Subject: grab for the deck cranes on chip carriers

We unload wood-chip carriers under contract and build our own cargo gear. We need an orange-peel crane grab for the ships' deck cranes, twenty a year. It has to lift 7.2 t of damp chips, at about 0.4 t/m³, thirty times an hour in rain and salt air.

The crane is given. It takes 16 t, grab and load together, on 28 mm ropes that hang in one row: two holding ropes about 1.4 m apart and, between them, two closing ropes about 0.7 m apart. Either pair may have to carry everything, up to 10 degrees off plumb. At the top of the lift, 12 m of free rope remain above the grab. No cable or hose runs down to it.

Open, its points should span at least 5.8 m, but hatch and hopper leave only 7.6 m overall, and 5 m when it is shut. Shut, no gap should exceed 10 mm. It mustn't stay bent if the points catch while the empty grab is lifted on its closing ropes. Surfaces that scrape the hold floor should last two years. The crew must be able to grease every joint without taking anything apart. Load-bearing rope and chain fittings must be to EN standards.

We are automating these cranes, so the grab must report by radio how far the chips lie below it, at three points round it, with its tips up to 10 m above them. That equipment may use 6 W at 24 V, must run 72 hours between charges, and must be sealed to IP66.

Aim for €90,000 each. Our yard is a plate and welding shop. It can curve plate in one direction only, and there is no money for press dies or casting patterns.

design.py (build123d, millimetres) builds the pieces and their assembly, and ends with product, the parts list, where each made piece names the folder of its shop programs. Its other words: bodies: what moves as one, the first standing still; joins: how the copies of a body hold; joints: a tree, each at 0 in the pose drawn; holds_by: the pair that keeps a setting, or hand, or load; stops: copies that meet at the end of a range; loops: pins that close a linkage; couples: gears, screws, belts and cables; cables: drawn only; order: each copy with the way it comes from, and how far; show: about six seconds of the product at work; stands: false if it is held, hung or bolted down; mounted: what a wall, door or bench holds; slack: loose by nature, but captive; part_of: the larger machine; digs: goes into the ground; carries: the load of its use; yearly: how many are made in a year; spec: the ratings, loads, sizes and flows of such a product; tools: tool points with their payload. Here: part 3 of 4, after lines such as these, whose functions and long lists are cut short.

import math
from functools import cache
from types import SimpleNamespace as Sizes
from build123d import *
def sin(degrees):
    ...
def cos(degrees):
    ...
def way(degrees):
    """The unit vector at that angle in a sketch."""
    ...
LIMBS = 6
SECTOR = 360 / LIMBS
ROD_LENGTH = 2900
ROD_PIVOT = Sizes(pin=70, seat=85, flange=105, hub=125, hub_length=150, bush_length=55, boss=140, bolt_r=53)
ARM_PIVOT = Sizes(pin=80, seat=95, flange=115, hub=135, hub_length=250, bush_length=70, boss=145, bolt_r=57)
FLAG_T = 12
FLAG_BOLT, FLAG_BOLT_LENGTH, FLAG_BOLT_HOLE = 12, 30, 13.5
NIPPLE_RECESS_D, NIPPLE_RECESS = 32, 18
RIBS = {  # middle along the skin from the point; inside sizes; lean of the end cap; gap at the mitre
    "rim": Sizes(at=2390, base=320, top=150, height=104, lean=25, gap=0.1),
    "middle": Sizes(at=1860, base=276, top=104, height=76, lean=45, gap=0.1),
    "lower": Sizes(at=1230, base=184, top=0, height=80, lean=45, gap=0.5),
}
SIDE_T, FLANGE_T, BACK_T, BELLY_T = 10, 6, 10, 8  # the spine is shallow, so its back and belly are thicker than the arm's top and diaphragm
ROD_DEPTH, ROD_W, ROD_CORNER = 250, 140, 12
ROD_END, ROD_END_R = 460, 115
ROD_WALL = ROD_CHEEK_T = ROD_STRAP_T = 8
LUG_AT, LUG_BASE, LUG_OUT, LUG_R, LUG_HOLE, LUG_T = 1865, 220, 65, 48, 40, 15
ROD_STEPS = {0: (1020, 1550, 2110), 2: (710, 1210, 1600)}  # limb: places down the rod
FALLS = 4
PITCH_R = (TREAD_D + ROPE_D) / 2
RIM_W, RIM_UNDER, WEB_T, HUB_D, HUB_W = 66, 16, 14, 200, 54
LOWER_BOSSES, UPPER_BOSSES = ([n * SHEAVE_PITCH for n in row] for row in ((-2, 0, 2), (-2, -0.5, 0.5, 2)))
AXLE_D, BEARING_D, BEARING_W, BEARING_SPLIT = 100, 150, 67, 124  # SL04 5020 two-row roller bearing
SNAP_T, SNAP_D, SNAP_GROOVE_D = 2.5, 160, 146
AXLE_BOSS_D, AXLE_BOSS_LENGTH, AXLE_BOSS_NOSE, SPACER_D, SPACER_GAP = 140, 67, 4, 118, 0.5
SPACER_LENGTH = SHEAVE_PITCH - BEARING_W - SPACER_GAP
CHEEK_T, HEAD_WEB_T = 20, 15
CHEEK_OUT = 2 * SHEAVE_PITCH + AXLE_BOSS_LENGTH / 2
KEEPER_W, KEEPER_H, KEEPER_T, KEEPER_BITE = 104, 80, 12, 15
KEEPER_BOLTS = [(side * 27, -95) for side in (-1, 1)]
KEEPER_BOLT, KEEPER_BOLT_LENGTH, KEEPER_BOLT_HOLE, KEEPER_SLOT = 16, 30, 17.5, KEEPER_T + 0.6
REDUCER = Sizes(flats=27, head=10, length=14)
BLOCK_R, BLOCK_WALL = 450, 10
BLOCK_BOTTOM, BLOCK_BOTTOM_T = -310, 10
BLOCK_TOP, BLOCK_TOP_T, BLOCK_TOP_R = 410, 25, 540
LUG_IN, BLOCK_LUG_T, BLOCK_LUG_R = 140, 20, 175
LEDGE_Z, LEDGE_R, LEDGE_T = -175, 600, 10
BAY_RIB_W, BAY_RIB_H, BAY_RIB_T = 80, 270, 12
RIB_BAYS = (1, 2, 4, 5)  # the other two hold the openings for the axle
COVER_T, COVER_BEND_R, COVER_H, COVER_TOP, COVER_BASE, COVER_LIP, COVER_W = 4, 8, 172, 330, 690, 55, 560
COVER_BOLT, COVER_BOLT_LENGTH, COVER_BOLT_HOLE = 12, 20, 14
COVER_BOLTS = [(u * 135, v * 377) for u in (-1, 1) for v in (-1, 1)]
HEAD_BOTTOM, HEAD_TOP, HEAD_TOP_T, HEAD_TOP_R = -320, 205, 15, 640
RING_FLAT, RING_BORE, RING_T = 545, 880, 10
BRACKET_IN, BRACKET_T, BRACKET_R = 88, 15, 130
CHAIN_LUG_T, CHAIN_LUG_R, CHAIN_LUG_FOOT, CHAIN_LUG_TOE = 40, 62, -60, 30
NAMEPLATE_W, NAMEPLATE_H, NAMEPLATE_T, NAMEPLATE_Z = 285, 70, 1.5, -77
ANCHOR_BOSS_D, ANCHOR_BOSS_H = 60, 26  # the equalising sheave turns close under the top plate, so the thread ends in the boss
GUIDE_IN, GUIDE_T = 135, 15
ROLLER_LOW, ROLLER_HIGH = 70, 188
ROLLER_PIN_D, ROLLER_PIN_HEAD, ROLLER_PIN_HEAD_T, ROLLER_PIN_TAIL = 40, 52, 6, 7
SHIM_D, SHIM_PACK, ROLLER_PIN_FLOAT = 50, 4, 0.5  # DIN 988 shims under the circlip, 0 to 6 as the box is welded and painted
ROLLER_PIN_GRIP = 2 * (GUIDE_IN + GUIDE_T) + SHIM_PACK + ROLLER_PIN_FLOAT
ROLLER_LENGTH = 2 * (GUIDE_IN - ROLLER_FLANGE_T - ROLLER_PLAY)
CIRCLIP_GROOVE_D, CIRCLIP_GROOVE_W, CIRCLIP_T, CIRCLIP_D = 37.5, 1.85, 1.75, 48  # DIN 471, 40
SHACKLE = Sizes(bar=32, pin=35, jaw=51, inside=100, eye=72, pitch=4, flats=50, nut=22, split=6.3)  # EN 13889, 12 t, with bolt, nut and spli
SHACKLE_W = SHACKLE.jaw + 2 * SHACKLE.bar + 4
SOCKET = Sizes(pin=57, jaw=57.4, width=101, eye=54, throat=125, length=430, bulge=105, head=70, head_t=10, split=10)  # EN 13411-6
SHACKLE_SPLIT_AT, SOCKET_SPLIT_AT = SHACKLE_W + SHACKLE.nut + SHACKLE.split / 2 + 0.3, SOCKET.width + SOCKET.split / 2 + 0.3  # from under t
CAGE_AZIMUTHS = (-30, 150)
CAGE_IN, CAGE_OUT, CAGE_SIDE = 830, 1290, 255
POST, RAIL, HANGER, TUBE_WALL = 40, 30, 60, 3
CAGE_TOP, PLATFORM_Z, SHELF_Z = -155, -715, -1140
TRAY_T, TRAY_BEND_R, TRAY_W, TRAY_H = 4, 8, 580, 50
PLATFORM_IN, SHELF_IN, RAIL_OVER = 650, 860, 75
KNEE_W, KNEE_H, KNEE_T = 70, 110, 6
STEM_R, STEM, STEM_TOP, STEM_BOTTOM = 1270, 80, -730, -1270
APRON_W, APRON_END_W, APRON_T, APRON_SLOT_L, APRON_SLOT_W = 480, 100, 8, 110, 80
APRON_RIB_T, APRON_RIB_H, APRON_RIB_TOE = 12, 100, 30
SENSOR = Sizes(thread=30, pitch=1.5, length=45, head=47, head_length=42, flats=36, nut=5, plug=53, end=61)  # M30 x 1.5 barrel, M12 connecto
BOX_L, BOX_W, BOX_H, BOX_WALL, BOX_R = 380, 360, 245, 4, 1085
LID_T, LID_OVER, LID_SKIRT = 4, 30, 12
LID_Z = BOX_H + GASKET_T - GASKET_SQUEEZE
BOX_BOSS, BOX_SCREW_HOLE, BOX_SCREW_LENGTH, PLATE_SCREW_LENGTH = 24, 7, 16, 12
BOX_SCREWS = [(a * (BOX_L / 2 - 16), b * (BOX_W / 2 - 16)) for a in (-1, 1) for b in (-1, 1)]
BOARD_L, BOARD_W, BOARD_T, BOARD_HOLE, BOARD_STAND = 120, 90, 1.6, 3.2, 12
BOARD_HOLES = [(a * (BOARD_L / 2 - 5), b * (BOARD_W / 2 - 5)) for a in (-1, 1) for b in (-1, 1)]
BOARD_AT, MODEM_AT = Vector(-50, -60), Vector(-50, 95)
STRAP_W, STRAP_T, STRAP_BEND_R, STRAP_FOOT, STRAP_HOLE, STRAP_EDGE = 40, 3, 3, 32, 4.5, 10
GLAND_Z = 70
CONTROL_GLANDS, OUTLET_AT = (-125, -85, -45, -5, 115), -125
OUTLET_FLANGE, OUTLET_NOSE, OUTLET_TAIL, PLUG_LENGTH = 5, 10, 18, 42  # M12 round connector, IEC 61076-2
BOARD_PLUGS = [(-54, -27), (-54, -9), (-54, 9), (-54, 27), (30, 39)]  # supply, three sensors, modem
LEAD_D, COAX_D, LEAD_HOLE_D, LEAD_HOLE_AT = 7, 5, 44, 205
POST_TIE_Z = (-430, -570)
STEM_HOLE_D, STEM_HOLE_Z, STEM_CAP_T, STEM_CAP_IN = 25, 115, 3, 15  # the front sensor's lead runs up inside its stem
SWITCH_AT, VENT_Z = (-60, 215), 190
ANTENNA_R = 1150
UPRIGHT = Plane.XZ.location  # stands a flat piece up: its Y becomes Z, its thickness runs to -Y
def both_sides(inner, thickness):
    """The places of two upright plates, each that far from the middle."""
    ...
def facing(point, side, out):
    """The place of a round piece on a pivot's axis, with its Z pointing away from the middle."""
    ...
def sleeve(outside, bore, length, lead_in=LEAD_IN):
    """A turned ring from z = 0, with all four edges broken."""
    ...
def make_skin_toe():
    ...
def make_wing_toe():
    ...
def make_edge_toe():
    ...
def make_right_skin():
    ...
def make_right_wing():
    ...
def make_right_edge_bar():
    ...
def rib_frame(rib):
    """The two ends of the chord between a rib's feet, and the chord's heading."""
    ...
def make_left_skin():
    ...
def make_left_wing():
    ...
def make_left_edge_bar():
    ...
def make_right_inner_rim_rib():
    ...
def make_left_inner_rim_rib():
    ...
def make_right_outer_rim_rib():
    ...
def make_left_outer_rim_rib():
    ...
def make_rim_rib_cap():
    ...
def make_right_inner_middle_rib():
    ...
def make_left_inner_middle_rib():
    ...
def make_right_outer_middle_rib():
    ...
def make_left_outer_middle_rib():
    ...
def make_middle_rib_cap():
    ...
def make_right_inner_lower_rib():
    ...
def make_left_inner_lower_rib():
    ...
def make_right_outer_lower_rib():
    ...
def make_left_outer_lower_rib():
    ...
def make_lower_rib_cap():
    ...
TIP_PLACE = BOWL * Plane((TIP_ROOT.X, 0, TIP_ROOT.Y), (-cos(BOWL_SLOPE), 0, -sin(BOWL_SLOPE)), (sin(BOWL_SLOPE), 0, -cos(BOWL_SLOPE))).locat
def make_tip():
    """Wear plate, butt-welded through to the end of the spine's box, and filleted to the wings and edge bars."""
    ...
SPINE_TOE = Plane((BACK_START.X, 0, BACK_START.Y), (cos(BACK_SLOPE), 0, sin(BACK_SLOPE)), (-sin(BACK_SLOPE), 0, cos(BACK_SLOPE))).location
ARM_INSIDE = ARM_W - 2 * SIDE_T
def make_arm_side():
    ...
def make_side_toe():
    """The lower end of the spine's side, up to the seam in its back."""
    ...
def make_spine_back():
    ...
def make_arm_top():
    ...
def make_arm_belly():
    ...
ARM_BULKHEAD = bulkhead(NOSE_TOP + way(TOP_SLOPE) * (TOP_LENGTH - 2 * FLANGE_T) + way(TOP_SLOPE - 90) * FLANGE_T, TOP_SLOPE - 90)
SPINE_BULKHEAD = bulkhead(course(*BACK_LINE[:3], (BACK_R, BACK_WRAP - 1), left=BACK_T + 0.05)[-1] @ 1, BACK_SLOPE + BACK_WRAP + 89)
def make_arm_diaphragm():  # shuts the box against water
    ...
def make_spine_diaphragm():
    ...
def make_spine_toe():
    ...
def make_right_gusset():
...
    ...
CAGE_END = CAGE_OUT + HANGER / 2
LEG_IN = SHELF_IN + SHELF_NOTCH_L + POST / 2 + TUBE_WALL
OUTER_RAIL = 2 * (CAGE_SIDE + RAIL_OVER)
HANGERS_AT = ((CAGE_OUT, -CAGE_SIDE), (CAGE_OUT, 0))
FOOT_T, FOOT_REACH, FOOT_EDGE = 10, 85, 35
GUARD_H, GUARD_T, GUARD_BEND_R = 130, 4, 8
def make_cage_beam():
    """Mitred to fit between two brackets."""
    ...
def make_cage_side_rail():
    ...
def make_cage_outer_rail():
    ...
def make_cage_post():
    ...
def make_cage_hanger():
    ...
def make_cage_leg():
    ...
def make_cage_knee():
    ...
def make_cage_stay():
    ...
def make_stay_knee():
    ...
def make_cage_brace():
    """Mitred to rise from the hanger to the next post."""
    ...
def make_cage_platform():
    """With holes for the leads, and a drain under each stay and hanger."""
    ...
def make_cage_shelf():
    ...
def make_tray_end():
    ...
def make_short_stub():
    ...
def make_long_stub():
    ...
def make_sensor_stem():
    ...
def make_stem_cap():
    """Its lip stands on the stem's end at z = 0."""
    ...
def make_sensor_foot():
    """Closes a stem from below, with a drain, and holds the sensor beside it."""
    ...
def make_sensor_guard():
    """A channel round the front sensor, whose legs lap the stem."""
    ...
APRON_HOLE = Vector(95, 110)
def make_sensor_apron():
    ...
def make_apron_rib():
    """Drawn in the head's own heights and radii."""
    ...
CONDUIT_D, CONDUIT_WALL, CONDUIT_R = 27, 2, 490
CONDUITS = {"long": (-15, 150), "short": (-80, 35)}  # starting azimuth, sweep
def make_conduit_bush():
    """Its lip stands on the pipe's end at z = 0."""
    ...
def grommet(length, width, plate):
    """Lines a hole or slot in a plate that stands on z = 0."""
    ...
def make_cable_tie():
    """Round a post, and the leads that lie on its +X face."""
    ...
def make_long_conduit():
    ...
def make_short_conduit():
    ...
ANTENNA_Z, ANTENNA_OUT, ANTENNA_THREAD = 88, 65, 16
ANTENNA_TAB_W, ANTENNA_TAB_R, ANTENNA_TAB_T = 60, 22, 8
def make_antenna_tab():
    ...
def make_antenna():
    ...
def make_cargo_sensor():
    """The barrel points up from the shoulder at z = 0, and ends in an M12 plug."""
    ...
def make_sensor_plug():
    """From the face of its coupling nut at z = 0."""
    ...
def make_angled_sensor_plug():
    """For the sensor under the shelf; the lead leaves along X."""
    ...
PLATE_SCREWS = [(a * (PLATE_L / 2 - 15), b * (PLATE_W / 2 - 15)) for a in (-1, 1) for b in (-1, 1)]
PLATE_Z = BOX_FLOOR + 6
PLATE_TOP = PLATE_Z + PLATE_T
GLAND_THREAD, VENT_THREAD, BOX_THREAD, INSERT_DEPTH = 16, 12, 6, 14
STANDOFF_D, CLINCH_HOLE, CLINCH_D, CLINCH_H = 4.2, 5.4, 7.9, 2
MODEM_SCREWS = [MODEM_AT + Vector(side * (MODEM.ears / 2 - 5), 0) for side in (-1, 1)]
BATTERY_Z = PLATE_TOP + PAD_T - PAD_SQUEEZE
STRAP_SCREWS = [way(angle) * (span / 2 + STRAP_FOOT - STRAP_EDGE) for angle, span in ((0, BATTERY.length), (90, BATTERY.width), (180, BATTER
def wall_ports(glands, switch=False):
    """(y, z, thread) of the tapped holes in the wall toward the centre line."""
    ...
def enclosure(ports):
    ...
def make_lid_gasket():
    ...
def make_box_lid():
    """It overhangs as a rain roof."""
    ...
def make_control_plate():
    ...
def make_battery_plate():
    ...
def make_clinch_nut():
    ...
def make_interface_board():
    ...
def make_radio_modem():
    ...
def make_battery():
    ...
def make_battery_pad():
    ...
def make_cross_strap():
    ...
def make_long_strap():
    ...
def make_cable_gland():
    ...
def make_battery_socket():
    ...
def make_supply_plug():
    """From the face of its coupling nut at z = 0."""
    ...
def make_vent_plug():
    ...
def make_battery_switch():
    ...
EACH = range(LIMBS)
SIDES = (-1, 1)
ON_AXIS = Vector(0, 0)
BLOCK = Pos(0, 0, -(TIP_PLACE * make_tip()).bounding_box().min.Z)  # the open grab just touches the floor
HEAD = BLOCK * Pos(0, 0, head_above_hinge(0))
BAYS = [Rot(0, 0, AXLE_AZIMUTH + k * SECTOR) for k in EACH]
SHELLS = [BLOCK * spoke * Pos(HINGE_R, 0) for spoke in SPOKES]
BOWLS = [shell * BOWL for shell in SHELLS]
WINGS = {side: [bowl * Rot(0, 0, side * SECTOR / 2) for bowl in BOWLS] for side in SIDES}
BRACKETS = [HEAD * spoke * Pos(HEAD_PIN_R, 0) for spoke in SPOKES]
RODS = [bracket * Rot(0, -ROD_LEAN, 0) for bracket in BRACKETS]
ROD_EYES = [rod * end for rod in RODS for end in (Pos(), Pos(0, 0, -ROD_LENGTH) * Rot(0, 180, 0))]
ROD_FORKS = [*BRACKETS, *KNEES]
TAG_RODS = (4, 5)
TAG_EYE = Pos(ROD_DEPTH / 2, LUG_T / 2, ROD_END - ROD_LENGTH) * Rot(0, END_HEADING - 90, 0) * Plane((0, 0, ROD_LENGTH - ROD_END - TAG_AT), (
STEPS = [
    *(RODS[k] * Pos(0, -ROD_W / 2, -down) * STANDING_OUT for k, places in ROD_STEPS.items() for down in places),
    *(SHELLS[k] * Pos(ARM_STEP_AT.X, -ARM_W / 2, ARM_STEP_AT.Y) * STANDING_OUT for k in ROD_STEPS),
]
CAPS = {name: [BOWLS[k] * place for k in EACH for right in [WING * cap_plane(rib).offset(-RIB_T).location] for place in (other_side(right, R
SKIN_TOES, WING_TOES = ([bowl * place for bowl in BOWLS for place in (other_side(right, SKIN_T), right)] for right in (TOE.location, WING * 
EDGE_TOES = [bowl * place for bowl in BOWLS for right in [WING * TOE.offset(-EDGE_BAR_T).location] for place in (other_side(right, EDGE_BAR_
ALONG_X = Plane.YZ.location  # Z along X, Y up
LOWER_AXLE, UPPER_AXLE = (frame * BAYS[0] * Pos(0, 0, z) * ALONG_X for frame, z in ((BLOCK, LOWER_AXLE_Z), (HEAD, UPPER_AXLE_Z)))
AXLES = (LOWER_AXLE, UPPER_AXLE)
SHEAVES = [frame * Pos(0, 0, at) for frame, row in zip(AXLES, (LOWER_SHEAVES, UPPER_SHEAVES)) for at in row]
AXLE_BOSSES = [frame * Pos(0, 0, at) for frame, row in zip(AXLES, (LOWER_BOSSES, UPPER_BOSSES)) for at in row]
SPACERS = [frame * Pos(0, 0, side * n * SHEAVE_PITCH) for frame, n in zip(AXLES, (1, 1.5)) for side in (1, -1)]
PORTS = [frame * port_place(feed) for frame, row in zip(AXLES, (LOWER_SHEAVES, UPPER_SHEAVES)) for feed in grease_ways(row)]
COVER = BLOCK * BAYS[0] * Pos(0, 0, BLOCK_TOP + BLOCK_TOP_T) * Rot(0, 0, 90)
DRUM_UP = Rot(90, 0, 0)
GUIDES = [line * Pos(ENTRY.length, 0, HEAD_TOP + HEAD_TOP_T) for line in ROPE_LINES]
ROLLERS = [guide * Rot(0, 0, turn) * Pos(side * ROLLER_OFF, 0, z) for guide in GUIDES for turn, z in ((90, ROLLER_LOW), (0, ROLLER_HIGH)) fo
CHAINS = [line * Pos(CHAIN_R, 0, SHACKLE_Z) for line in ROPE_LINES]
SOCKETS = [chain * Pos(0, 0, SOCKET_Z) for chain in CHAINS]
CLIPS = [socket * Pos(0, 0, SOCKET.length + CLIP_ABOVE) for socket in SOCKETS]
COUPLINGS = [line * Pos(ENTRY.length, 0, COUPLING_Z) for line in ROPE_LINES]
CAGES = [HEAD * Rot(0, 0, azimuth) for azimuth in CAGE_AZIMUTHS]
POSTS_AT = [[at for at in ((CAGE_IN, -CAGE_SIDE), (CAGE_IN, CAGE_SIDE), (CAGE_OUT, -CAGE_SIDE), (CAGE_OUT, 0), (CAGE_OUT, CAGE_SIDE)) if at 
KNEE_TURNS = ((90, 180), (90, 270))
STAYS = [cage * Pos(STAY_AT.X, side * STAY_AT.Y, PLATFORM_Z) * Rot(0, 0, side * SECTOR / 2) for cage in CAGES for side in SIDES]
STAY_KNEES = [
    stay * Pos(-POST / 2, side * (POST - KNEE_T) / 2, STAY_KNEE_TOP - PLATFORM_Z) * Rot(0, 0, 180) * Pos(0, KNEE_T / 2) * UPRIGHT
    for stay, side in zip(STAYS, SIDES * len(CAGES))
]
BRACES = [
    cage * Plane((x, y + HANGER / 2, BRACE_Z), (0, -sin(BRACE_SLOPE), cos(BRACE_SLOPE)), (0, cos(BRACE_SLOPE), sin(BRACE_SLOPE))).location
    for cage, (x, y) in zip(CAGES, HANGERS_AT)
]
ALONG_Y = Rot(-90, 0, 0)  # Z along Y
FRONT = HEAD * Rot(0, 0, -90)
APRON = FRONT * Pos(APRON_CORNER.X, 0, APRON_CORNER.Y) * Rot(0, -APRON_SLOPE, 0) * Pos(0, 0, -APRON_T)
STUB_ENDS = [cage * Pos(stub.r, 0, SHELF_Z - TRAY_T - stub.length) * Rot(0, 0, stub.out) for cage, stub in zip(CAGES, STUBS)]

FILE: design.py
FEET = [end * Pos(0, 0, -FOOT_T) for end in (*STUB_ENDS, FRONT * Pos(STEM_R, 0, STEM_BOTTOM))]
SENSORS = [foot * Pos(FOOT_REACH, 0) for foot in FEET]
SENSOR_PLUGS = [sensor * Pos(0, 0, SENSOR.plug) for sensor in SENSORS]
ANTENNA_TAB = HEAD * Pos(ANTENNA_R, BRACKET_IN + BRACKET_T, ANTENNA_Z)
ANTENNA = ANTENNA_TAB * Pos(0, ANTENNA_OUT, ANTENNA_TAB_T)
CONDUIT_Z = HEAD_BOTTOM - RING_T - CONDUIT_D / 2
CONDUIT_ENDS = [HEAD * Rot(0, 0, start + sweep * (side > 0)) * facing(Vector(CONDUIT_R, CONDUIT_Z), side, 0) for start, sweep in CONDUITS.values() for side in SIDES]
LEAD_POSTS = ((0, -1), (0, 1), (1, -1))  # cage and side of the posts that leads run down
GROMMETS = [CAGES[n] * Pos(CAGE_IN, side * LEAD_HOLE_AT, PLATFORM_Z - TRAY_T) for n, side in LEAD_POSTS]
POST_TIES = [CAGES[n] * Pos(CAGE_IN, side * CAGE_SIDE, z) * Rot(0, 0, -90 * side) for n, side in LEAD_POSTS for z in POST_TIE_Z]
BOXES = CONTROL_BOX, BATTERY_BOX = [cage * Pos(BOX_R, 0, SHELF_Z) for cage in CAGES]
BOARD = CONTROL_BOX * Pos(BOARD_AT.X, BOARD_AT.Y, PLATE_Z + BOARD_STAND)
MODEM_PLACE = CONTROL_BOX * Pos(MODEM_AT.X, MODEM_AT.Y, PLATE_TOP)
CONTROL_PORTS, BATTERY_PORTS = wall_ports(CONTROL_GLANDS), wall_ports([OUTLET_AT], switch=True)
CLINCHED = [*(CONTROL_BOX * Pos(at) for at in MODEM_SCREWS), *(BATTERY_BOX * Pos(at) for at in STRAP_SCREWS)]


def in_wall(box, y, z):
    return box * Pos(-BOX_L / 2, y, z) * Rot(0, -90, 0)


GLANDS = [in_wall(CONTROL_BOX, y, GLAND_Z) for y in CONTROL_GLANDS]
OUTLET = in_wall(BATTERY_BOX, OUTLET_AT, GLAND_Z)
SUPPLY_PLUG = OUTLET * Pos(0, 0, OUTLET_FLANGE + OUTLET_NOSE)


def at_all(places, piece):
    return [place * piece for place in places]


def both_ends(frames, out):
    return [frame * facing(ON_AXIS, side, out) for frame in frames for side in SIDES]


def one_end(frames, side, out):
    return [frame * facing(ON_AXIS, side, out) for frame in frames]


def within(frames, *places):
    return [frame * place for frame in frames for place in places]


FORKS = ((ROD_FORKS, ROD_PIVOT), (SHELLS, ARM_PIVOT))
FLAG_BOLTS = [place * Pos(flag_bolt_at(pivot)) for forks, pivot in FORKS for place in one_end(forks, -1, boss_out(pivot) + FLAG_T)]
NIPPLES = [
    *(place for forks, pivot in FORKS for place in one_end(forks, 1, boss_out(pivot) - NIPPLE_RECESS)),
    *one_end(ROLLERS, 1, GUIDE_OUT + ROLLER_PIN_HEAD_T),
    *within(PORTS, Pos(0, 0, REDUCER.head)),
]
TAIL_PLATE, HEAD_PLATE = both_sides(GUIDE_IN, GUIDE_T)
SHACKLE_PINS, SOCKET_PINS = one_end(CHAINS, -1, SHACKLE_W / 2), one_end(SOCKETS, -1, SOCKET.width / 2)
CAGE_KNEES = [
    cage * Pos(*at, CAGE_TOP - RAIL) * Rot(0, 0, turn) * Pos(HANGER / 2, KNEE_T / 2) * UPRIGHT
    for cage, at, turns in zip(CAGES, HANGERS_AT, KNEE_TURNS) for turn in turns
]

if __name__ == "__main__":
    assembly = Compound(children=[
        *at_all(within(SHELLS, *both_sides(ARM_INSIDE / 2, SIDE_T)), make_arm_side()),  # Arm side plate
        *at_all(within(SHELLS, *both_sides(ARM_INSIDE / 2, SIDE_T)), make_side_toe()),  # Side toe
        *at_all(SHELLS, make_arm_top()),  # Arm top
        *at_all(SHELLS, make_arm_belly()),  # Arm belly
        *at_all(SHELLS, make_spine_back()),  # Spine back
        *at_all(within(SHELLS, SPINE_TOE), make_spine_toe()),  # Spine toe
        *at_all(within(SHELLS, ARM_BULKHEAD[0]), make_arm_diaphragm()),  # Arm diaphragm
        *at_all(within(SHELLS, SPINE_BULKHEAD[0]), make_spine_diaphragm()),  # Spine diaphragm
        *at_all(within(SHELLS, Pos(STOP_MIDDLE.X, 0, STOP_MIDDLE.Y)), make_stop_pad()),  # Stop pad
        *at_all(within(SHELLS, TIP_PLACE), make_tip()),  # Tip
        *at_all(SKIN_TOES, make_skin_toe()),  # Skin toe
        *at_all(WING_TOES, make_wing_toe()),  # Wing toe
        *at_all(EDGE_TOES, make_edge_toe()),  # Edge toe
        *at_all(BOWLS, make_left_skin()),  # Left skin
        *at_all(BOWLS, make_right_skin()),  # Right skin
        *at_all(WINGS[-1], make_left_wing()),  # Left wing
        *at_all(WINGS[1], make_right_wing()),  # Right wing
        *at_all(WINGS[-1], make_left_edge_bar()),  # Left edge bar
        *at_all(WINGS[1], make_right_edge_bar()),  # Right edge bar
        *at_all(SHELLS, make_left_gusset()),  # Left gusset
        *at_all(SHELLS, make_right_gusset()),  # Right gusset
        *at_all(BOWLS, make_left_inner_rim_rib()),  # Left inner rim rib
        *at_all(BOWLS, make_right_inner_rim_rib()),  # Right inner rim rib
        *at_all(WINGS[-1], make_left_outer_rim_rib()),  # Left outer rim rib
        *at_all(WINGS[1], make_right_outer_rim_rib()),  # Right outer rim rib
        *at_all(CAPS["rim"], make_rim_rib_cap()),  # Rim rib cap
        *at_all(BOWLS, make_left_inner_middle_rib()),  # Left inner middle rib
        *at_all(BOWLS, make_right_inner_middle_rib()),  # Right inner middle rib
        *at_all(WINGS[-1], make_left_outer_middle_rib()),  # Left outer middle rib
        *at_all(WINGS[1], make_right_outer_middle_rib()),  # Right outer middle rib
        *at_all(CAPS["middle"], make_middle_rib_cap()),  # Middle rib cap
        *at_all(BOWLS, make_left_inner_lower_rib()),  # Left inner lower rib
        *at_all(BOWLS, make_right_inner_lower_rib()),  # Right inner lower rib
        *at_all(WINGS[-1], make_left_outer_lower_rib()),  # Left outer lower rib
        *at_all(WINGS[1], make_right_outer_lower_rib()),  # Right outer lower rib
        *at_all(CAPS["lower"], make_lower_rib_cap()),  # Lower rib cap
        *at_all(one_end(SHELLS, 1, -ARM_PIVOT.hub_length / 2), make_arm_hub()),  # Arm hub
        *at_all(both_ends(SHELLS, ARM_PIVOT.hub_length / 2), make_arm_bush()),  # Arm bush
        *at_all(both_ends(SHELLS, wiper_out(ARM_PIVOT)), dust_ring(ARM_PIVOT)),  # Arm dust ring

        *at_all(within(RODS, Pos(0, 0, ROD_END - ROD_LENGTH)), make_rod_tube()),  # Rod tube
        *at_all(within(ROD_EYES, *both_sides(ROD_W / 2 - ROD_CHEEK_T, ROD_CHEEK_T)), make_rod_cheek()),  # Rod cheek
        *at_all(ROD_EYES, make_rod_strap()),  # Rod strap
        *at_all(one_end(ROD_EYES, 1, -ROD_PIVOT.hub_length / 2), make_rod_hub()),  # Rod hub
        *at_all(both_ends(ROD_EYES, ROD_PIVOT.hub_length / 2), make_rod_bush()),  # Rod bush
        *at_all(both_ends(ROD_EYES, wiper_out(ROD_PIVOT)), dust_ring(ROD_PIVOT)),  # Rod dust ring
        *at_all(within(RODS, Plane((-LUG_T / 2, -ROD_W / 2, -LUG_AT), (0, 0, -1), (1, 0, 0)).location * Rot(0, 0, 180)), make_lifting_lug()),  # Lifting lug
        *at_all([RODS[k] * TAG_EYE for k in TAG_RODS], make_tag_line_eye()),  # Tag line eye
        *at_all(STEPS, make_step()),  # Step

        *at_all(one_end(ROD_FORKS, -1, boss_in(ROD_PIVOT)), make_rod_flag_boss()),  # Rod flag boss
        *at_all(one_end(ROD_FORKS, 1, boss_in(ROD_PIVOT)), make_rod_pin_boss()),  # Rod pin boss
        *at_all(one_end(ROD_FORKS, -1, boss_out(ROD_PIVOT)), make_rod_pin()),  # Rod pin
        *at_all(one_end(ROD_FORKS, -1, boss_out(ROD_PIVOT)), make_rod_pin_flag()),  # Rod pin flag
        *at_all(one_end(SHELLS, -1, boss_in(ARM_PIVOT)), make_hinge_flag_boss()),  # Hinge flag boss
        *at_all(one_end(SHELLS, 1, boss_in(ARM_PIVOT)), make_hinge_pin_boss()),  # Hinge pin boss
        *at_all(one_end(SHELLS, -1, boss_out(ARM_PIVOT)), make_hinge_pin()),  # Hinge pin
        *at_all(one_end(SHELLS, -1, boss_out(ARM_PIVOT)), make_hinge_pin_flag()),  # Hinge pin flag
        *at_all(FLAG_BOLTS, hex_bolt(FLAG_BOLT, FLAG_BOLT_LENGTH)),  # Flag bolt, thread lock
        *at_all(NIPPLES, make_grease_nipple()),  # Grease nipple

        BLOCK * BAYS[0] * Pos(0, 0, BLOCK_BOTTOM) * DRUM_UP * make_block_drum(),  # Block drum-1
        BLOCK * Pos(0, 0, BLOCK_BOTTOM - BLOCK_BOTTOM_T) * make_block_bottom(),  # Block bottom-1
        BLOCK * Pos(0, 0, BLOCK_TOP) * make_block_top(),  # Block top-1
        LOWER_AXLE * Pos(0, 0, -CHEEK_OUT) * make_block_cheek(),  # Block cheek-1
        LOWER_AXLE * Pos(0, 0, -CHEEK_T / 2) * make_block_web(),  # Block web-1
        LOWER_AXLE * Pos(0, 0, CHEEK_OUT - CHEEK_T) * make_block_keeper_cheek(),  # Block keeper cheek-1
        *at_all([LOWER_AXLE * Pos(at) for at in GUARDS], make_rope_guard()),  # Rope guard
        *at_all(within(SHELLS, *both_sides(LUG_IN, BLOCK_LUG_T)), make_block_lug()),  # Block lug
        *at_all([BLOCK * bay * Pos(0, 0, LEDGE_Z) for bay in BAYS], make_block_ledge()),  # Block ledge
        *at_all([BLOCK * BAYS[k] * Pos(BLOCK_R, BAY_RIB_T / 2, BLOCK_TOP) * UPRIGHT for k in RIB_BAYS], make_block_rib()),  # Block rib
        COVER * make_sheave_cover(),  # Sheave cover-1
        *at_all(within([COVER], *both_sides(COVER_W / 2 - COVER_T, COVER_T)), make_cover_end()),  # Cover end
        *at_all([COVER * Pos(v, u, COVER_T) for u, v in COVER_BOLTS], hex_bolt(COVER_BOLT, COVER_BOLT_LENGTH)),  # Cover bolt, thread lock

        *at_all(within(AXLE_BOSSES, Pos(0, 0, -AXLE_BOSS_LENGTH / 2)), make_axle_boss()),  # Axle boss
        LOWER_AXLE * make_sheave_axle(),  # Sheave axle-1
        UPPER_AXLE * make_head_sheave_axle(),  # Head sheave axle-1
        *at_all(PORTS, make_nipple_reducer()),  # Nipple reducer
        *at_all(within(AXLES, Pos(0, 0, CHEEK_OUT)), make_keeper_plate()),  # Keeper plate
        *at_all(within(AXLES, *(Pos(x, y, CHEEK_OUT + KEEPER_T) for x, y in KEEPER_BOLTS)), hex_bolt(KEEPER_BOLT, KEEPER_BOLT_LENGTH)),  # Keeper bolt, thread lock
        *at_all(within(SPACERS, Pos(0, 0, -SPACER_LENGTH / 2)), make_axle_spacer()),  # Axle spacer
        *at_all(SHEAVES, make_sheave()),  # Sheave
        *at_all(within(SHEAVES, Pos(0, 0, -BEARING_W / 2)), make_bearing_inner_ring()),  # Bearing inner ring
        *at_all(within(SHEAVES, Pos(0, 0, -BEARING_W / 2)), make_bearing_outer_ring()),  # Bearing outer ring
        *at_all(within(SHEAVES, Pos(0, 0, -HUB_W / 2 - SNAP_T), Pos(0, 0, HUB_W / 2)), snap_ring(SNAP_D, SNAP_GROOVE_D, SNAP_T)),  # Bearing snap ring

        HEAD * BAYS[0] * Pos(0, 0, HEAD_BOTTOM) * DRUM_UP * make_head_drum(),  # Head drum-1
        HEAD * Pos(0, 0, HEAD_TOP) * make_head_top(),  # Head top-1
        HEAD * Pos(0, 0, HEAD_BOTTOM - RING_T) * make_head_ring(),  # Head ring-1
        UPPER_AXLE * Pos(0, 0, -CHEEK_OUT) * make_head_cheek(),  # Head cheek-1
        *at_all([UPPER_AXLE * Pos(0, 0, at - HEAD_WEB_T / 2) for at in UPPER_BOSSES[1:-1]], make_head_web()),  # Head web
        UPPER_AXLE * Pos(0, 0, CHEEK_OUT - CHEEK_T) * make_head_keeper_cheek(),  # Head keeper cheek-1
        *at_all(within(BRACKETS, *both_sides(BRACKET_IN, BRACKET_T)), make_head_bracket()),  # Head bracket
        *at_all(BRACKETS, make_bracket_hood()),  # Bracket hood
        *at_all(within(CHAINS, Pos(0, CHAIN_LUG_T / 2) * UPRIGHT), make_chain_lug()),  # Chain lug
        FRONT * Pos(0, 0, NAMEPLATE_Z) * DRUM_UP * make_name_plate(),  # Name plate-1
        HEAD * Pos(0, 0, HEAD_TOP + HEAD_TOP_T) * make_anchor_boss(),  # Anchor boss-1
        HEAD * Pos(0, 0, HEAD_TOP + HEAD_TOP_T + ANCHOR_BOSS_H) * make_harness_anchor(),  # Harness anchor, thread lock-1
        *at_all(within(GUIDES, HEAD_PLATE), make_guide_cheek()),  # Guide cheek
        *at_all(within(GUIDES, TAIL_PLATE), make_guide_lock_cheek()),  # Guide lock cheek
        *at_all(within(GUIDES, Rot(0, 0, 90) * HEAD_PLATE), make_guide_side()),  # Guide side
        *at_all(within(GUIDES, Rot(0, 0, 90) * TAIL_PLATE), make_guide_lock_side()),  # Guide lock side
        *at_all(one_end(ROLLERS, 1, -ROLLER_LENGTH / 2), make_guide_roller()),  # Guide roller
        *at_all(both_ends(ROLLERS, ROLLER_LENGTH / 2), make_roller_bush()),  # Roller bush
        *at_all(one_end(ROLLERS, 1, GUIDE_OUT), make_roller_pin()),  # Roller pin
        *at_all(one_end(ROLLERS, -1, GUIDE_OUT), sleeve(SHIM_D, ROLLER_PIN_D, SHIM_PACK, 0)),  # Roller shim pack

        *at_all(one_end(ROLLERS, -1, ROLLER_PIN_GRIP - GUIDE_OUT + (CIRCLIP_GROOVE_W - CIRCLIP_T) / 2), snap_ring(CIRCLIP_D, CIRCLIP_GROOVE_D, CIRCLIP_T)),  # Roller circlip

        *at_all(within(CHAINS, Rot(0, 0, 90)), make_shackle()),  # Shackle
        *at_all(SHACKLE_PINS, make_shackle_pin()),  # Shackle pin
        *at_all(one_end(CHAINS, 1, SHACKLE_W / 2), hex_nut(SHACKLE.flats, SHACKLE.pin, SHACKLE.nut)),  # Shackle nut
        *at_all(within(SHACKLE_PINS, Pos(0, 0, -SHACKLE_SPLIT_AT) * ALONG_X), split_pin(SHACKLE.split, SHACKLE.pin)),  # Small split pin
        *at_all(within(CHAINS, Pos(0, 0, CHAIN_Z)), make_holding_chain()),  # Holding chain
        *at_all(SOCKETS, make_wedge_socket()),  # Wedge socket
        *at_all(SOCKET_PINS, make_socket_pin()),  # Socket pin
        *at_all(within(SOCKET_PINS, Pos(0, 0, -SOCKET_SPLIT_AT) * ALONG_X), split_pin(SOCKET.split, SOCKET.pin)),  # Large split pin
        *at_all(CLIPS, make_rope_clip()),  # Rope clip
        *at_all(COUPLINGS, make_rope_coupling()),  # Rope coupling

        *at_all(within(CAGES, Pos(CAGE_IN, 0, CAGE_TOP - RAIL + POST / 2) * ALONG_Y), make_cage_beam()),  # Cage beam
        *at_all(within(CAGES, *(Pos(CAGE_IN + POST / 2, side * CAGE_SIDE, CAGE_TOP - RAIL / 2) * ALONG_X for side in SIDES)), make_cage_side_rail()),  # Cage side rail
        *at_all(within(CAGES, Pos(CAGE_OUT, -OUTER_RAIL / 2, CAGE_TOP - RAIL / 2) * ALONG_Y), make_cage_outer_rail()),  # Cage outer rail
        *at_all([cage * Pos(*at, PLATFORM_Z) for cage, places in zip(CAGES, POSTS_AT) for at in places], make_cage_post()),  # Cage post
        *at_all([cage * Pos(*at, PLATFORM_Z) for cage, at in zip(CAGES, HANGERS_AT)], make_cage_hanger()),  # Cage hanger
        *at_all(CAGE_KNEES, make_cage_knee()),  # Cage knee
        *at_all(BRACES, make_cage_brace()),  # Cage brace
        *at_all(STAYS, make_cage_stay()),  # Cage stay
        *at_all(STAY_KNEES, make_stay_knee()),  # Stay knee
        *at_all(within(CAGES, Pos(CAGE_END, 0, PLATFORM_Z) * Rot(0, 0, 90)), make_cage_platform()),  # Cage platform
        *at_all(within(CAGES, *(Pos(x, side * CAGE_SIDE, SHELF_Z) for x in (LEG_IN, CAGE_OUT) for side in SIDES)), make_cage_leg()),  # Cage leg
        *at_all(within(CAGES, Pos(CAGE_END, 0, SHELF_Z) * Rot(0, 0, 90)), make_cage_shelf()),  # Cage shelf
        *at_all(within(CAGES, *(Pos(CAGE_END - TRAY_T, 0, z - TRAY_T) * ALONG_X for z in (PLATFORM_Z, SHELF_Z))), make_tray_end()),  # Tray end
        STUB_ENDS[0] * make_short_stub(),  # Short stub-1
        STUB_ENDS[1] * make_long_stub(),  # Long stub-1
        APRON * make_sensor_apron(),  # Sensor apron-1
        FRONT * Pos(0, APRON_RIB_T / 2) * UPRIGHT * make_apron_rib(),  # Apron rib-1
        FRONT * Pos(STEM_R, 0, STEM_BOTTOM) * make_sensor_stem(),  # Sensor stem-1
        FRONT * Pos(STEM_R, 0, STEM_BOTTOM) * DRUM_UP * make_sensor_guard(),  # Sensor guard-1
        *at_all(FEET, make_sensor_foot()),  # Sensor foot
        *at_all(SENSORS, make_cargo_sensor()),  # Cargo sensor
        *at_all(within(SENSORS, Pos(0, 0, FOOT_T)), hex_nut(SENSOR.flats, SENSOR.thread, SENSOR.nut)),  # Sensor nut
        SENSOR_PLUGS[0] * make_angled_sensor_plug(),  # Angled sensor plug-1
        *at_all(SENSOR_PLUGS[1:], make_sensor_plug()),  # Sensor plug
        HEAD * Rot(0, 0, CONDUITS["long"][0]) * Pos(0, 0, CONDUIT_Z) * make_long_conduit(),  # Long conduit-1
        HEAD * Rot(0, 0, CONDUITS["short"][0]) * Pos(0, 0, CONDUIT_Z) * make_short_conduit(),  # Short conduit-1
        *at_all(CONDUIT_ENDS, make_conduit_bush()),  # Conduit bush
        ANTENNA_TAB * make_antenna_tab(),  # Antenna tab-1
        ANTENNA * make_antenna(),  # Antenna-1
        ANTENNA_TAB * Pos(0, ANTENNA_OUT) * Rot(180, 0, 0) * hex_nut(24, ANTENNA_THREAD, 8),  # Antenna nut-1
        *at_all(GROMMETS, grommet(LEAD_HOLE_D, LEAD_HOLE_D, TRAY_T)),  # Platform grommet
        APRON * Pos(APRON_HOLE) * Rot(0, 0, 90) * grommet(APRON_SLOT_L, APRON_SLOT_W, APRON_T),  # Edge trim-1
        FRONT * Pos(STEM_R + STEM / 2 - TUBE_WALL, 0, STEM_BOTTOM + STEM_HOLE_Z) * ALONG_X * grommet(STEM_HOLE_D, STEM_HOLE_D, TUBE_WALL),  # Stem grommet-1
        FRONT * Pos(STEM_R, 0, STEM_TOP) * make_stem_cap(),  # Stem cap-1
        *at_all(POST_TIES, make_cable_tie()),  # Cable tie

        CONTROL_BOX * enclosure(CONTROL_PORTS),  # Control box-1
        BATTERY_BOX * enclosure(BATTERY_PORTS),  # Battery box-1
        *at_all(within(BOXES, Pos(0, 0, BOX_H)), make_lid_gasket()),  # Lid gasket
        *at_all(within(BOXES, Pos(0, 0, LID_Z)), make_box_lid()),  # Box lid
        *at_all(within(BOXES, *(Pos(x, y, LID_Z + LID_T) for x, y in BOX_SCREWS)), hex_bolt(BOX_THREAD, BOX_SCREW_LENGTH)),  # Lid screw, nylon patch
        *at_all(within(BOXES, *(Pos(x, y, -TRAY_T) * Rot(180, 0, 0) for x, y in BOX_SCREWS)), hex_bolt(BOX_THREAD, BOX_SCREW_LENGTH)),  # Box screw, thread lock
        CONTROL_BOX * Pos(0, 0, PLATE_Z) * make_control_plate(),  # Control plate-1
        BATTERY_BOX * Pos(0, 0, PLATE_Z) * make_battery_plate(),  # Battery plate-1
        *at_all(within(BOXES, *(Pos(x, y, PLATE_TOP) for x, y in PLATE_SCREWS)), hex_bolt(BOX_THREAD, PLATE_SCREW_LENGTH)),  # Plate screw, thread lock
        *at_all([BOARD * Pos(x, y, -BOARD_STAND) for x, y in BOARD_HOLES], sleeve(STANDOFF_D, 3, BOARD_STAND, 0)),  # Board standoff
        BOARD * make_interface_board(),  # Interface board-1
        *at_all([BOARD * Pos(x, y, BOARD_T) for x, y in BOARD_HOLES], pan_screw(3, 8)),  # Board screw, nylon patch
        *at_all(within(CLINCHED, Pos(0, 0, PLATE_Z) * Rot(180, 0, 0)), make_clinch_nut()),  # Clinch nut
        MODEM_PLACE * make_radio_modem(),  # Radio modem-1
        *at_all(within(CLINCHED, Pos(0, 0, PLATE_TOP + STRAP_T)), pan_screw(4, 8)),  # Fixing screw, nylon patch
        BATTERY_BOX * Pos(0, 0, PLATE_TOP) * make_battery_pad(),  # Battery pad-1
        BATTERY_BOX * Pos(0, 0, BATTERY_Z) * make_battery(),  # Battery-1
        BATTERY_BOX * Pos(0, 0, PLATE_TOP) * Rot(0, 0, 90) * make_cross_strap(),  # Cross strap-1
        BATTERY_BOX * Pos(0, 0, PLATE_TOP) * make_long_strap(),  # Long strap-1
        in_wall(BATTERY_BOX, *SWITCH_AT) * make_battery_switch(),  # Battery switch-1
        OUTLET * make_battery_socket(),  # Battery socket-1
        SUPPLY_PLUG * make_supply_plug(),  # Supply plug-1
        *at_all(GLANDS, make_cable_gland()),  # Cable gland
        *at_all([in_wall(box, 0, VENT_Z) for box in BOXES], make_vent_plug()),  # Vent plug
    ])


# ================================================================ how it goes together
JOINS = []
X, Y, Z = Vector(1, 0, 0), Vector(0, 1, 0), Vector(0, 0, 1)


def c(name, index=0):
    return f"{name}-{index + 1}"


def point(frame, *at):
    return [round(v, 3) for v in (frame * Pos(*at)).position]


def aim(frame, direction):
    return [round(v, 6) for v in (frame * Pos(direction)).position - frame.position]


def put(copies, frame=None, direction=Z, travel=0, *onto, join="weld"):
    """A step of the order; what is put is joined to the copies that follow. All welds are MAG fillets and butts."""
    copies = [copies] if isinstance(copies, str) else list(copies)
    JOINS.extend([copy, other, join] for copy in copies for other in onto)
    return {"put": copies, **({"from": aim(frame, direction), "travel": travel} if frame else {})}


def group(name, steps, frame=None, direction=Z, travel=0):
    return [{"group": name, "steps": steps}, put("@" + name, frame, direction, travel)]


def copies_in(steps):
    return [copy for step in steps for copy in (copies_in(step["steps"]) if "group" in step else step["put"]) if copy[0] != "@"]


def in_xz(degrees):
    return Vector(cos(degrees), 0, sin(degrees))


def bush_steps(kind, index, frame):
    return [step for n, side in enumerate(SIDES) for step in (
        put(c(f"{kind} bush", 2 * index + n), frame, Y * side, 100, c(f"{kind} hub", index), join="press"),
        put(c(f"{kind} dust ring", 2 * index + n), frame, Y * side, 20, c(f"{kind} bush", 2 * index + n), join="press"),
    )]


def boss_steps(kind, index, frame, plates):
    return [put(c(f"{kind} {boss} boss", index), frame, Y * side, 60, plate) for boss, side, plate in zip(("flag", "pin"), SIDES, plates)]


def pin_steps(kind, index, frame):
    number = index + 2 * LIMBS * (kind == "Hinge")
    pin, length = c(f"{kind} pin", index), 2 * boss_out(ARM_PIVOT if kind == "Hinge" else ROD_PIVOT)
    aside = [put(pin), put(c(f"{kind} pin flag", index), frame, -Y, 20, pin), put(c("Grease nipple", number), frame, Y, 40)]
    return [*group(f"{kind.lower()} pin {index + 1}", aside, frame, -Y, length + 5), put(c("Flag bolt, thread lock", number), frame, -Y, 45)]


def step_steps(k, frame, onto, on_arm):
    limbs = [limb for limb, places in ROD_STEPS.items() for _ in places]
    numbers = [len(limbs) + n for n, limb in enumerate(ROD_STEPS) if limb == k] if on_arm else [n for n, limb in enumerate(limbs) if limb == k]
    return [put(c("Step", n), frame, -Y, 30, onto) for n in numbers]


def shell_steps(k):
    shell = SHELLS[k]
    plates, side_toes = ([c(name, 2 * k + n) for n in (0, 1)] for name in ("Arm side plate", "Side toe"))
    top, belly, back, toe, arm_wall, spine_wall, tip = (c(name, k) for name in ("Arm top", "Arm belly", "Spine back", "Spine toe", "Arm diaphragm", "Spine diaphragm", "Tip"))
    steps = [
        put(plates[0]),
        put(side_toes[0], shell, -Z, 50, plates[0]),
        put(belly, shell, Y, 250, plates[0]),  # and welded along the first side toe too, so that the box is closed down to the tip
        put(top, shell, Y, 250, plates[0], belly),
        put(back, shell, Y, 250, plates[0]),
        put(toe, shell, Y, 250, side_toes[0], back),
        put(arm_wall, shell, Y, 250, plates[0], top, belly),
        put(spine_wall, shell, Y, 250, plates[0], back, belly),
        put(plates[1], shell, Y, 50, top, belly, back, arm_wall, spine_wall),
        put(side_toes[1], shell, Y, 50, plates[1], belly, toe),
        put(c("Arm hub", k), shell, Y, 280, *plates),
        *boss_steps("Rod", LIMBS + k, shell, plates),
        put(c("Stop pad", k), shell, Z, 100, top),
        put(tip, shell * TIP_PLACE, X, 50, *side_toes, belly, toe),
        *step_steps(k, shell, plates[0], True),
    ]
    for n, (side, hand) in enumerate(zip(SIDES, ("Left", "Right"))):
        skin, wing, frame = c(f"{hand} skin", k), c(f"{hand} wing", k), WINGS[side][k]
        skin_toe, wing_toe = c("Skin toe", 2 * k + n), c("Wing toe", 2 * k + n)
        steps += [
            put(skin, shell, Y * side, 100, plates[n]),
            put(skin_toe, shell, Y * side, 100, side_toes[n], skin),
            put(wing, frame, Y * side, 100, skin),
            put(wing_toe, frame, Y * side, 100, side_toes[n], skin_toe, wing),
        ]
        for name, rib in RIBS.items():
            out, inner, outer = in_xz(rib_frame(rib)[2] - 90), c(f"{hand} inner {name} rib", k), c(f"{hand} outer {name} rib", k)
            steps += [
                put(inner, BOWLS[k], out, 200, skin, plates[n]),
                put(outer, frame, out, 200, wing, inner),
                put(c(f"{name.capitalize()} rib cap", 2 * k + n), CAPS[name][2 * k + n], Z * side, 100, outer, wing),
            ]
        edge_toe = c("Edge toe", 2 * k + n)
        steps += [
            put(edge_toe, frame, Y * side, 100, wing_toe, side_toes[n], tip),
            put(c(f"{hand} edge bar", k), frame, Y * side, 100, wing, edge_toe),
            put(c(f"{hand} gusset", k), shell, Y * side, 500, plates[n], skin),
        ]
    return steps + bush_steps("Arm", k, shell)


def rod_steps(k):
    tube = c("Rod tube", k)
    steps = [put(tube)]
    for end in (2 * k, 2 * k + 1):
        cheeks = [c("Rod cheek", 2 * end + n) for n in (0, 1)]
        steps += [put(cheeks, ROD_EYES[end], Z, 50, tube), put(c("Rod strap", end), ROD_EYES[end], Z, 600, tube, *cheeks), put(c("Rod hub", end), ROD_EYES[end], Y, 170, *cheeks)]
    steps += [put(c("Lifting lug", k), RODS[k], -Y, 30, tube), *step_steps(k, RODS[k], tube, False)]
    if k in TAG_RODS:
        steps.append(put(c("Tag line eye", TAG_RODS.index(k)), RODS[k], X, 30, c("Rod strap", 2 * k + 1)))
    return steps + [step for end in (2 * k, 2 * k + 1) for step in bush_steps("Rod", end, ROD_EYES[end])]


def sheave_steps(n):
    """Sheave, bearing and snap rings, and then into the block from above or into the head from below."""
    sheave, outer = c("Sheave", n), c("Bearing outer ring", n)
    JOINS.append([outer, sheave, "press"])
    aside = [put(sheave), put([outer, c("Bearing inner ring", n)], SHEAVES[n], Z, 80)]
    aside += [put(c("Bearing snap ring", 2 * n + m), SHEAVES[n], Z * side, 15, outer, join="snap") for m, side in enumerate(SIDES)]
    return group(f"sheave {n + 1}", aside, HEAD, Z if n < FALLS else -Z, 800)


def axle_steps(n):
    """Each sheave and spacer is lowered in front of the axle's nose, which is pushed on through it; here all go in first"""
    frame, fed = AXLES[n], (range(FALLS), range(FALLS, len(SHEAVES)))[n]
    return [
        put(c(("Sheave axle", "Head sheave axle")[n]), frame, Z, 800),
        {"put": [c("Keeper plate", n)], "path": [aim(frame, -Y * (KEEPER_BITE + 2)), aim(frame, Z * 300)]},
        put([c("Keeper bolt, thread lock", 2 * n + m) for m in (0, 1)], frame, Z, 250),
        *(put(copy, PORTS[m], Z, 250) for m in fed for copy in (c("Nipple reducer", m), c("Grease nipple", len(NIPPLES) - len(PORTS) + m))),
    ]


def block_weldment():
    web, cheeks, wall, top = c("Block web"), [c("Block cheek"), c("Block keeper cheek")], c("Block drum"), c("Block top")
    guards = [c("Rope guard", n) for n in (0, 1)]
    steps = [put(web), put(c("Axle boss", 1), LOWER_AXLE, Z, 80, web), put(guards, LOWER_AXLE, Z, 350, web)]
    for plate, side in zip(cheeks, SIDES):
        steps += [put(plate, LOWER_AXLE, Z * side, 50, *guards), put(c("Axle boss", 1 + side), LOWER_AXLE, Z * side, 80, plate)]
    steps += [put(wall, BLOCK, -Z, 500, web, *cheeks), put(c("Block bottom"), BLOCK, -Z, 30, wall), put(top, BLOCK, Z, 30, wall, web)]
    for k in EACH:
        lugs = [c("Block lug", 2 * k + n) for n in (0, 1)]
        steps += [put(lugs, SHELLS[k], X, 500, wall, top), *boss_steps("Hinge", k, SHELLS[k], lugs)]
    steps += [put(c("Block ledge", k), BAYS[k], X, 300, wall, c("Block lug", 2 * k + 1), c("Block lug", (2 * k + 2) % (2 * LIMBS))) for k in EACH]
    return steps + [put(c("Block rib", n), BAYS[k], X, 120, wall, top) for n, k in enumerate(RIB_BAYS)]


def cage_steps(n):
    """Built aside, and then hung between two brackets, by its beam and by its two stays."""
    cage, platform, shelf = CAGES[n], c("Cage platform", n), c("Cage shelf", n)
    beam, rail, hanger, stub = c("Cage beam", n), c("Cage outer rail", n), c("Cage hanger", n), c(("Short stub", "Long stub")[n])
    legs, posts = ([c(name, 4 * n + m) for m in range(4)] for name in ("Cage leg", "Cage post"))
    side_rails, stays, knees = ([c(name, 2 * n + m) for m in (0, 1)] for name in ("Cage side rail", "Cage stay", "Stay knee"))
    aside = [
        put(shelf),
        put(c("Tray end", 2 * n + 1), cage, X, 30, shelf),
        put(stub, cage, -Z, 60, shelf),
        put(c("Sensor foot", n), cage, -Z, 30, stub),
        put(legs, cage, Z, 30, shelf),
        put(platform, cage, Z, 80, *legs),
        put(c("Tray end", 2 * n), cage, X, 30, platform),
        put([*posts, hanger], cage, Z, 30, platform),
        put(beam, cage, Z, 30, *posts[:2]),
        put(rail, cage, Z, 30, hanger, *posts[2:]),
        put(side_rails, cage, Z, 50, beam, rail),
        put([c("Cage knee", 2 * n + m) for m in (0, 1)], cage, (-Z, X)[n], 120, hanger),
        put(c("Cage brace", n), cage, X, 60, hanger, posts[2 + n]),
        put(stays, cage, Z, 30, platform),
        *(put(plate, cage, -X, 30, stay) for plate, stay in zip(knees, stays)),
    ]
    before = round((CAGE_AZIMUTHS[n] - SECTOR / 2) / SECTOR) % LIMBS
    brackets = [c("Head bracket", (2 * before + 1 + m) % (2 * LIMBS)) for m in (0, 1)]
    JOINS.extend([copy, bracket, "weld"] for bracket, stay, plate in zip(brackets, stays, knees) for copy in (beam, stay, plate))
    return group(f"cage {n + 1}", aside, cage, X, 700)


def head_weldment():
    """Welded upside down, on its top plate."""
    top, wall, ring = c("Head top"), c("Head drum"), c("Head ring")
    walls = [c("Head cheek"), c("Head web", 0), c("Head web", 1), c("Head keeper cheek")]
    steps = [put(top)]
    for n in (1, 2, 0, 3):
        steps += group(f"axle wall {n + 1}", [put(walls[n]), put(c("Axle boss", len(LOWER_BOSSES) + n), UPPER_AXLE, Z, 80, walls[n])], HEAD, -Z, 30)
        JOINS.append([walls[n], top, "weld"])
    steps += [put(wall, HEAD, -Z, 700, top, *walls), put(ring, HEAD, -Z, 150, wall)]
    for k in EACH:
        plates = [c("Head bracket", 2 * k + n) for n in (0, 1)]
        steps += [put(plates, BRACKETS[k], X, 200, wall, top, ring), *boss_steps("Rod", k, BRACKETS[k], plates), put(c("Bracket hood", k), BRACKETS[k], X, 700, top, *plates)]
    for n, guide in enumerate(GUIDES):
        cheeks = [c("Guide cheek", n), c("Guide lock cheek", n)]
        steps += [put(c("Chain lug", n), guide, X, 200, wall, top), put(cheeks, HEAD, Z, 30, top), put([c("Guide side", n), c("Guide lock side", n)], HEAD, Z, 300, top, *cheeks)]
    apron, rib, stem = c("Sensor apron"), c("Apron rib"), c("Sensor stem")
    return steps + [
        put(apron, FRONT, X, 50, ring),
        put(rib, FRONT, X + Z, 200, wall, apron),
        put(stem, FRONT, X, 50, apron, rib),
        put(c("Sensor foot", 2), HEAD, -Z, 30, stem),
        put(c("Sensor guard"), FRONT, X, 150, stem),
        put([c("Long conduit"), c("Short conduit")], HEAD, -Z, 150, ring),
        put(c("Antenna tab"), HEAD, Y, 60, c("Head bracket", 1)),
        put(c("Anchor boss"), HEAD, Z, 30, top),
        *cage_steps(0),
        *cage_steps(1),
    ]


def roller_steps(n):
    frame, roller = ROLLERS[n], c("Guide roller", n)
    aside = [put(roller), *(put(c("Roller bush", 2 * n + m), frame, Y * side, 60, roller, join="press") for m, side in enumerate(SIDES))]
    pin = c("Roller pin", n)
    fitted = [
        put(pin, frame, Y, 330),
        put(c("Roller shim pack", n), frame, -Y, 15),
        put(c("Roller circlip", n), frame, -Y, 12, pin, join="snap"),
        put(c("Grease nipple", 3 * LIMBS + n), frame, Y, 20),
    ]
    return [*group(f"roller {n + 1}", aside, HEAD, Z, 300), *fitted]


def chain_steps(n):
    shackle, chain, pin, socket_pin = (c(name, n) for name in ("Shackle", "Holding chain", "Shackle pin", "Socket pin"))
    JOINS.append([shackle, chain, "linked"])
    return [
        put([shackle, chain], HEAD, Z, 150),
        put(pin, CHAINS[n], -Y, SHACKLE_SPLIT_AT + 15, c("Chain lug", n), join="linked"),
        put(c("Shackle nut", n), CHAINS[n], Y, 45),
        put(c("Small split pin", n), SHACKLE_PINS[n], X, 55, pin, join="stake"),  # held by its spread legs
        put([c("Wedge socket", n), c("Rope clip", n)], HEAD, Z, 150),  # the clip is held by the rope and the tail that it clamps
        put(socket_pin, SOCKETS[n], -Y, SOCKET_SPLIT_AT + 20, chain, join="linked"),
        put(c("Large split pin", n), SOCKET_PINS[n], X, 85, socket_pin, join="stake"),  # held by its spread legs
    ]


def box_steps(n):
    """Filled on the bench, then slid onto its shelf."""
    box, kind = BOXES[n], ("Control", "Battery")[n]
    four = lambda name: [c(name, 4 * n + m) for m in range(4)]
    plate, nuts = c(f"{kind} plate"), range(2, 6) if n else range(2)
    loaded = [put(plate), put([c("Clinch nut", m) for m in nuts], box, -Z, 10, plate, join="press")]
    if n:
        loaded += [put(c("Battery pad"), box, Z, 10, plate, join="glue"), put(c("Battery"), box, Z, 10), put(c("Cross strap"), box, Z, 200), put(c("Long strap"), box, Z, 200)]
        ports = [c("Battery socket"), c("Battery switch")]
    else:
        loaded += [put(four("Board standoff"), box, -Z, 20, plate, join="press"), put(c("Interface board"), box, Z, 10), put(four("Board screw, nylon patch"), box, Z, 15), put(c("Radio modem"), box, Z, 10)]
        ports = [c("Cable gland", m) for m in range(len(CONTROL_GLANDS))]
    loaded.append(put([c("Fixing screw, nylon patch", m) for m in nuts], box, Z, 15))
    aside = [
        put(c(f"{kind} box")),
        *group(f"{kind.lower()} plate", loaded, box, Z, BOX_H),
        put(four("Plate screw, thread lock"), box, Z, BOX_H),
        put([*ports, c("Vent plug", n)], box, -X, 45),
        put(c("Lid gasket", n), box, Z, 20),
        put(c("Box lid", n), box, Z, 20),
        put(four("Lid screw, nylon patch"), box, Z, 20),
    ]
    return [*group(f"{kind.lower()} box", aside, box, X, 500), put(four("Box screw, thread lock"), box, -Z, 60)]


def tied(tie, onto):
    JOINS.append([tie, onto, "tie"])
    return {"put": [tie], "in_place": "tied"}


TIE_STEPS = [tied(c("Cable tie", 2 * k + m), c("Cage post", 4 * n + (side > 0))) for k, (n, side) in enumerate(LEAD_POSTS) for m in (0, 1)]
BLOCK_FRAME = block_weldment()
LOWER_AXLE_STEPS = [put([c("Axle spacer", n) for n in (0, 1)], BLOCK, Z, 400), *axle_steps(0)]
COVER_STEPS = [
    *group("cover", [put(c("Sheave cover")), put([c("Cover end", n) for n in (0, 1)], BLOCK, -Z, 200, c("Sheave cover"))], BLOCK, Z, 200),
    put([c("Cover bolt, thread lock", n) for n in range(len(COVER_BOLTS))], BLOCK, Z, 30),
]
SHELL_STEPS, ROD_WELDS = ([steps(k) for k in EACH] for steps in (shell_steps, rod_steps))
HINGE_PINS = [pin_steps("Hinge", k, SHELLS[k]) for k in EACH]
KNEE_PINS = [pin_steps("Rod", LIMBS + k, SHELLS[k]) for k in EACH]
HEAD_STEPS = [
    *group("head frame", head_weldment()),
    put(c("Name plate"), FRONT, X, 20, c("Head drum"), join="glue"),
    *(put(c("Conduit bush", n), end, Z, 10, c(("Long conduit", "Short conduit")[n // 2]), join="press") for n, end in enumerate(CONDUIT_ENDS)),
    *(step for n in range(FALLS, len(SHEAVES)) for step in sheave_steps(n)),  # the head still lies upside down
    put([c("Axle spacer", n) for n in (2, 3)], HEAD, -Z, 400),
    *axle_steps(1),
    *(step for n in range(len(ROLLERS)) for step in roller_steps(n)),
    *(step for k in EACH for step in (*group(f"rod {k + 1}", ROD_WELDS[k], RODS[k], -Z, 350), *pin_steps("Rod", k, BRACKETS[k]))),
]
ORDER = [
    *group("block frame", BLOCK_FRAME),
    *(step for n in range(FALLS) for step in sheave_steps(n)),
    *LOWER_AXLE_STEPS,
    *COVER_STEPS,
    *(step for k in EACH for step in (*group(f"shell {k + 1}", SHELL_STEPS[k], SHELLS[k], X, 700), *HINGE_PINS[k])),
    *group("head", HEAD_STEPS, HEAD, Z, 500),
    *(step for steps in KNEE_PINS for step in steps),
    *chain_steps(0),
    *chain_steps(1),
    put([c("Rope coupling", n) for n in (0, 1)], HEAD, Z, 50),
    put(c("Stem cap"), HEAD, Z, 30, c("Sensor stem"), join="press"),
    put(c("Stem grommet"), FRONT, X, 15, c("Sensor stem"), join="snap"),
    *(step for n, sensor in enumerate(SENSORS) for step in (
        put(c("Cargo sensor", n), HEAD, -Z, 100),
        {"put": [c("Sensor nut", n)], "path": [aim(sensor, move) for move in ([Z * (SENSOR.length + 10), Y * 120, -Z * 200] if n < len(CAGES) else [Z * 2 * GUARD_H])]},
    )),
    put([c("Angled sensor plug"), c("Sensor plug", 0), c("Sensor plug", 1)], HEAD, Z, 10),
    put(c("Antenna"), HEAD, Z, 30),
    put(c("Antenna nut"), HEAD, -Z, 20),
    put(c("Harness anchor, thread lock"), HEAD, Z, 60),
    *(put(c("Platform grommet", n), HEAD, Z, 15, c("Cage platform", LEAD_POSTS[n][0]), join="snap") for n in range(len(GROMMETS))),
    put(c("Edge trim"), APRON, Z, 20, c("Sensor apron"), join="snap"),
    *box_steps(0),
    *box_steps(1),
    put(c("Supply plug"), OUTLET, Z, 15),
    *TIE_STEPS,
]
BODIES = {
    "head": [],
    "block": [*copies_in([*BLOCK_FRAME, *LOWER_AXLE_STEPS, *COVER_STEPS, *(step for steps in HINGE_PINS for step in steps)]), *(c("Bearing inner ring", n) for n in range(FALLS))],
    **{f"shell {k + 1}": copies_in(SHELL_STEPS[k] + KNEE_PINS[k]) for k in EACH},
    **{f"rod {k + 1}": copies_in(ROD_WELDS[k]) for k in EACH},
    **{f"sheave {n + 1}": [c("Sheave", n), c("Bearing outer ring", n), c("Bearing snap ring", 2 * n), c("Bearing snap ring", 2 * n + 1)] for n in range(len(SHEAVES))},
    **{f"roller {n + 1}": [c("Guide roller", n), c("Roller bush", 2 * n), c("Roller bush", 2 * n + 1)] for n in range(len(ROLLERS))},
    **{f"closing rope {n + 1}": [c("Rope coupling", n)] for n in (0, 1)},
}


# ================================================================ ropes and leads
def wrap(n):
    """Points of the rope under a lower sheave, or over an upper one."""
    body, start = ("block", 180) if n < FALLS else ("head", 0)
    return [[body, point(SHEAVES[n], way(angle) * PITCH_R), aim(SHEAVES[n], way(angle + 90))] for angle in range(start, start + 181, 45)]


def through_guide(n, heading):
    """From a coupling down through its guide."""
    places = ((f"closing rope {n + 1}", COUPLINGS[n], 35), ("head", GUIDES[n], ROLLER_HIGH), ("head", GUIDES[n], -HEAD_TOP_T))
    return [[body, point(frame, 0, 0, z), [0, 0, heading]] for body, frame, z in places]


# One closing rope, with both ends on the crane: four falls, the equalising sheave, and four falls more. The halves share the load, and it has no dead end
CLOSING_ROPE = [*through_guide(0, -1), *(spot for n in (0, 4, 1, 6, 2, 5, 3) for spot in wrap(n)), *through_guide(1, 1)[::-1]]


def upright_rope(body, frame, x, low, high):
    return [[body, point(frame, x, 0, z), aim(frame, Z)] for z in (low, high)]


def laid(*corners, radius=30):
    """A lead on the head through these corners, each rounded."""
    corners = [Vector(corner) for corner in corners]
    runs = [b - a for a, b in zip(corners, corners[1:])]
    spot = lambda at, run: ["head", [round(v, 1) for v in at], [round(v, 4) for v in run.normalized()]]
    through = [spot(corners[0], runs[0])]
    for corner, before, after in zip(corners[1:], runs, runs[1:]):
        back = min(radius, 0.48 * before.length, 0.48 * after.length)
        through += [spot(corner - before.normalized() * back, before), spot(corner + after.normalized() * back, after)]
    return [*through, spot(corners[-1], runs[-1])]


def on_ring(azimuth, off=0):
    return point(HEAD, *tuple(way(azimuth) * (CONDUIT_R + off))[:2], CONDUIT_Z)


def in_conduit(name, off=0):
    start, sweep = CONDUITS[name]
    return [on_ring(start - 5 + 5 * n, off) for n in range(sweep // 5 + 3)]


def to_gland(n, y):
    """From outside the box, through a gland."""
    return [point(CAGES[n], SHELF_IN - 35, y, SHELF_Z + GLAND_Z), point(BOXES[n], 22 - BOX_L / 2, y, GLAND_Z)]


def to_plug(n):
    x, y = BOARD_PLUGS[n]
    return [point(BOARD, x - 45, y, BOARD_T + 5), point(BOARD, x - 4, y, BOARD_T + 5)]
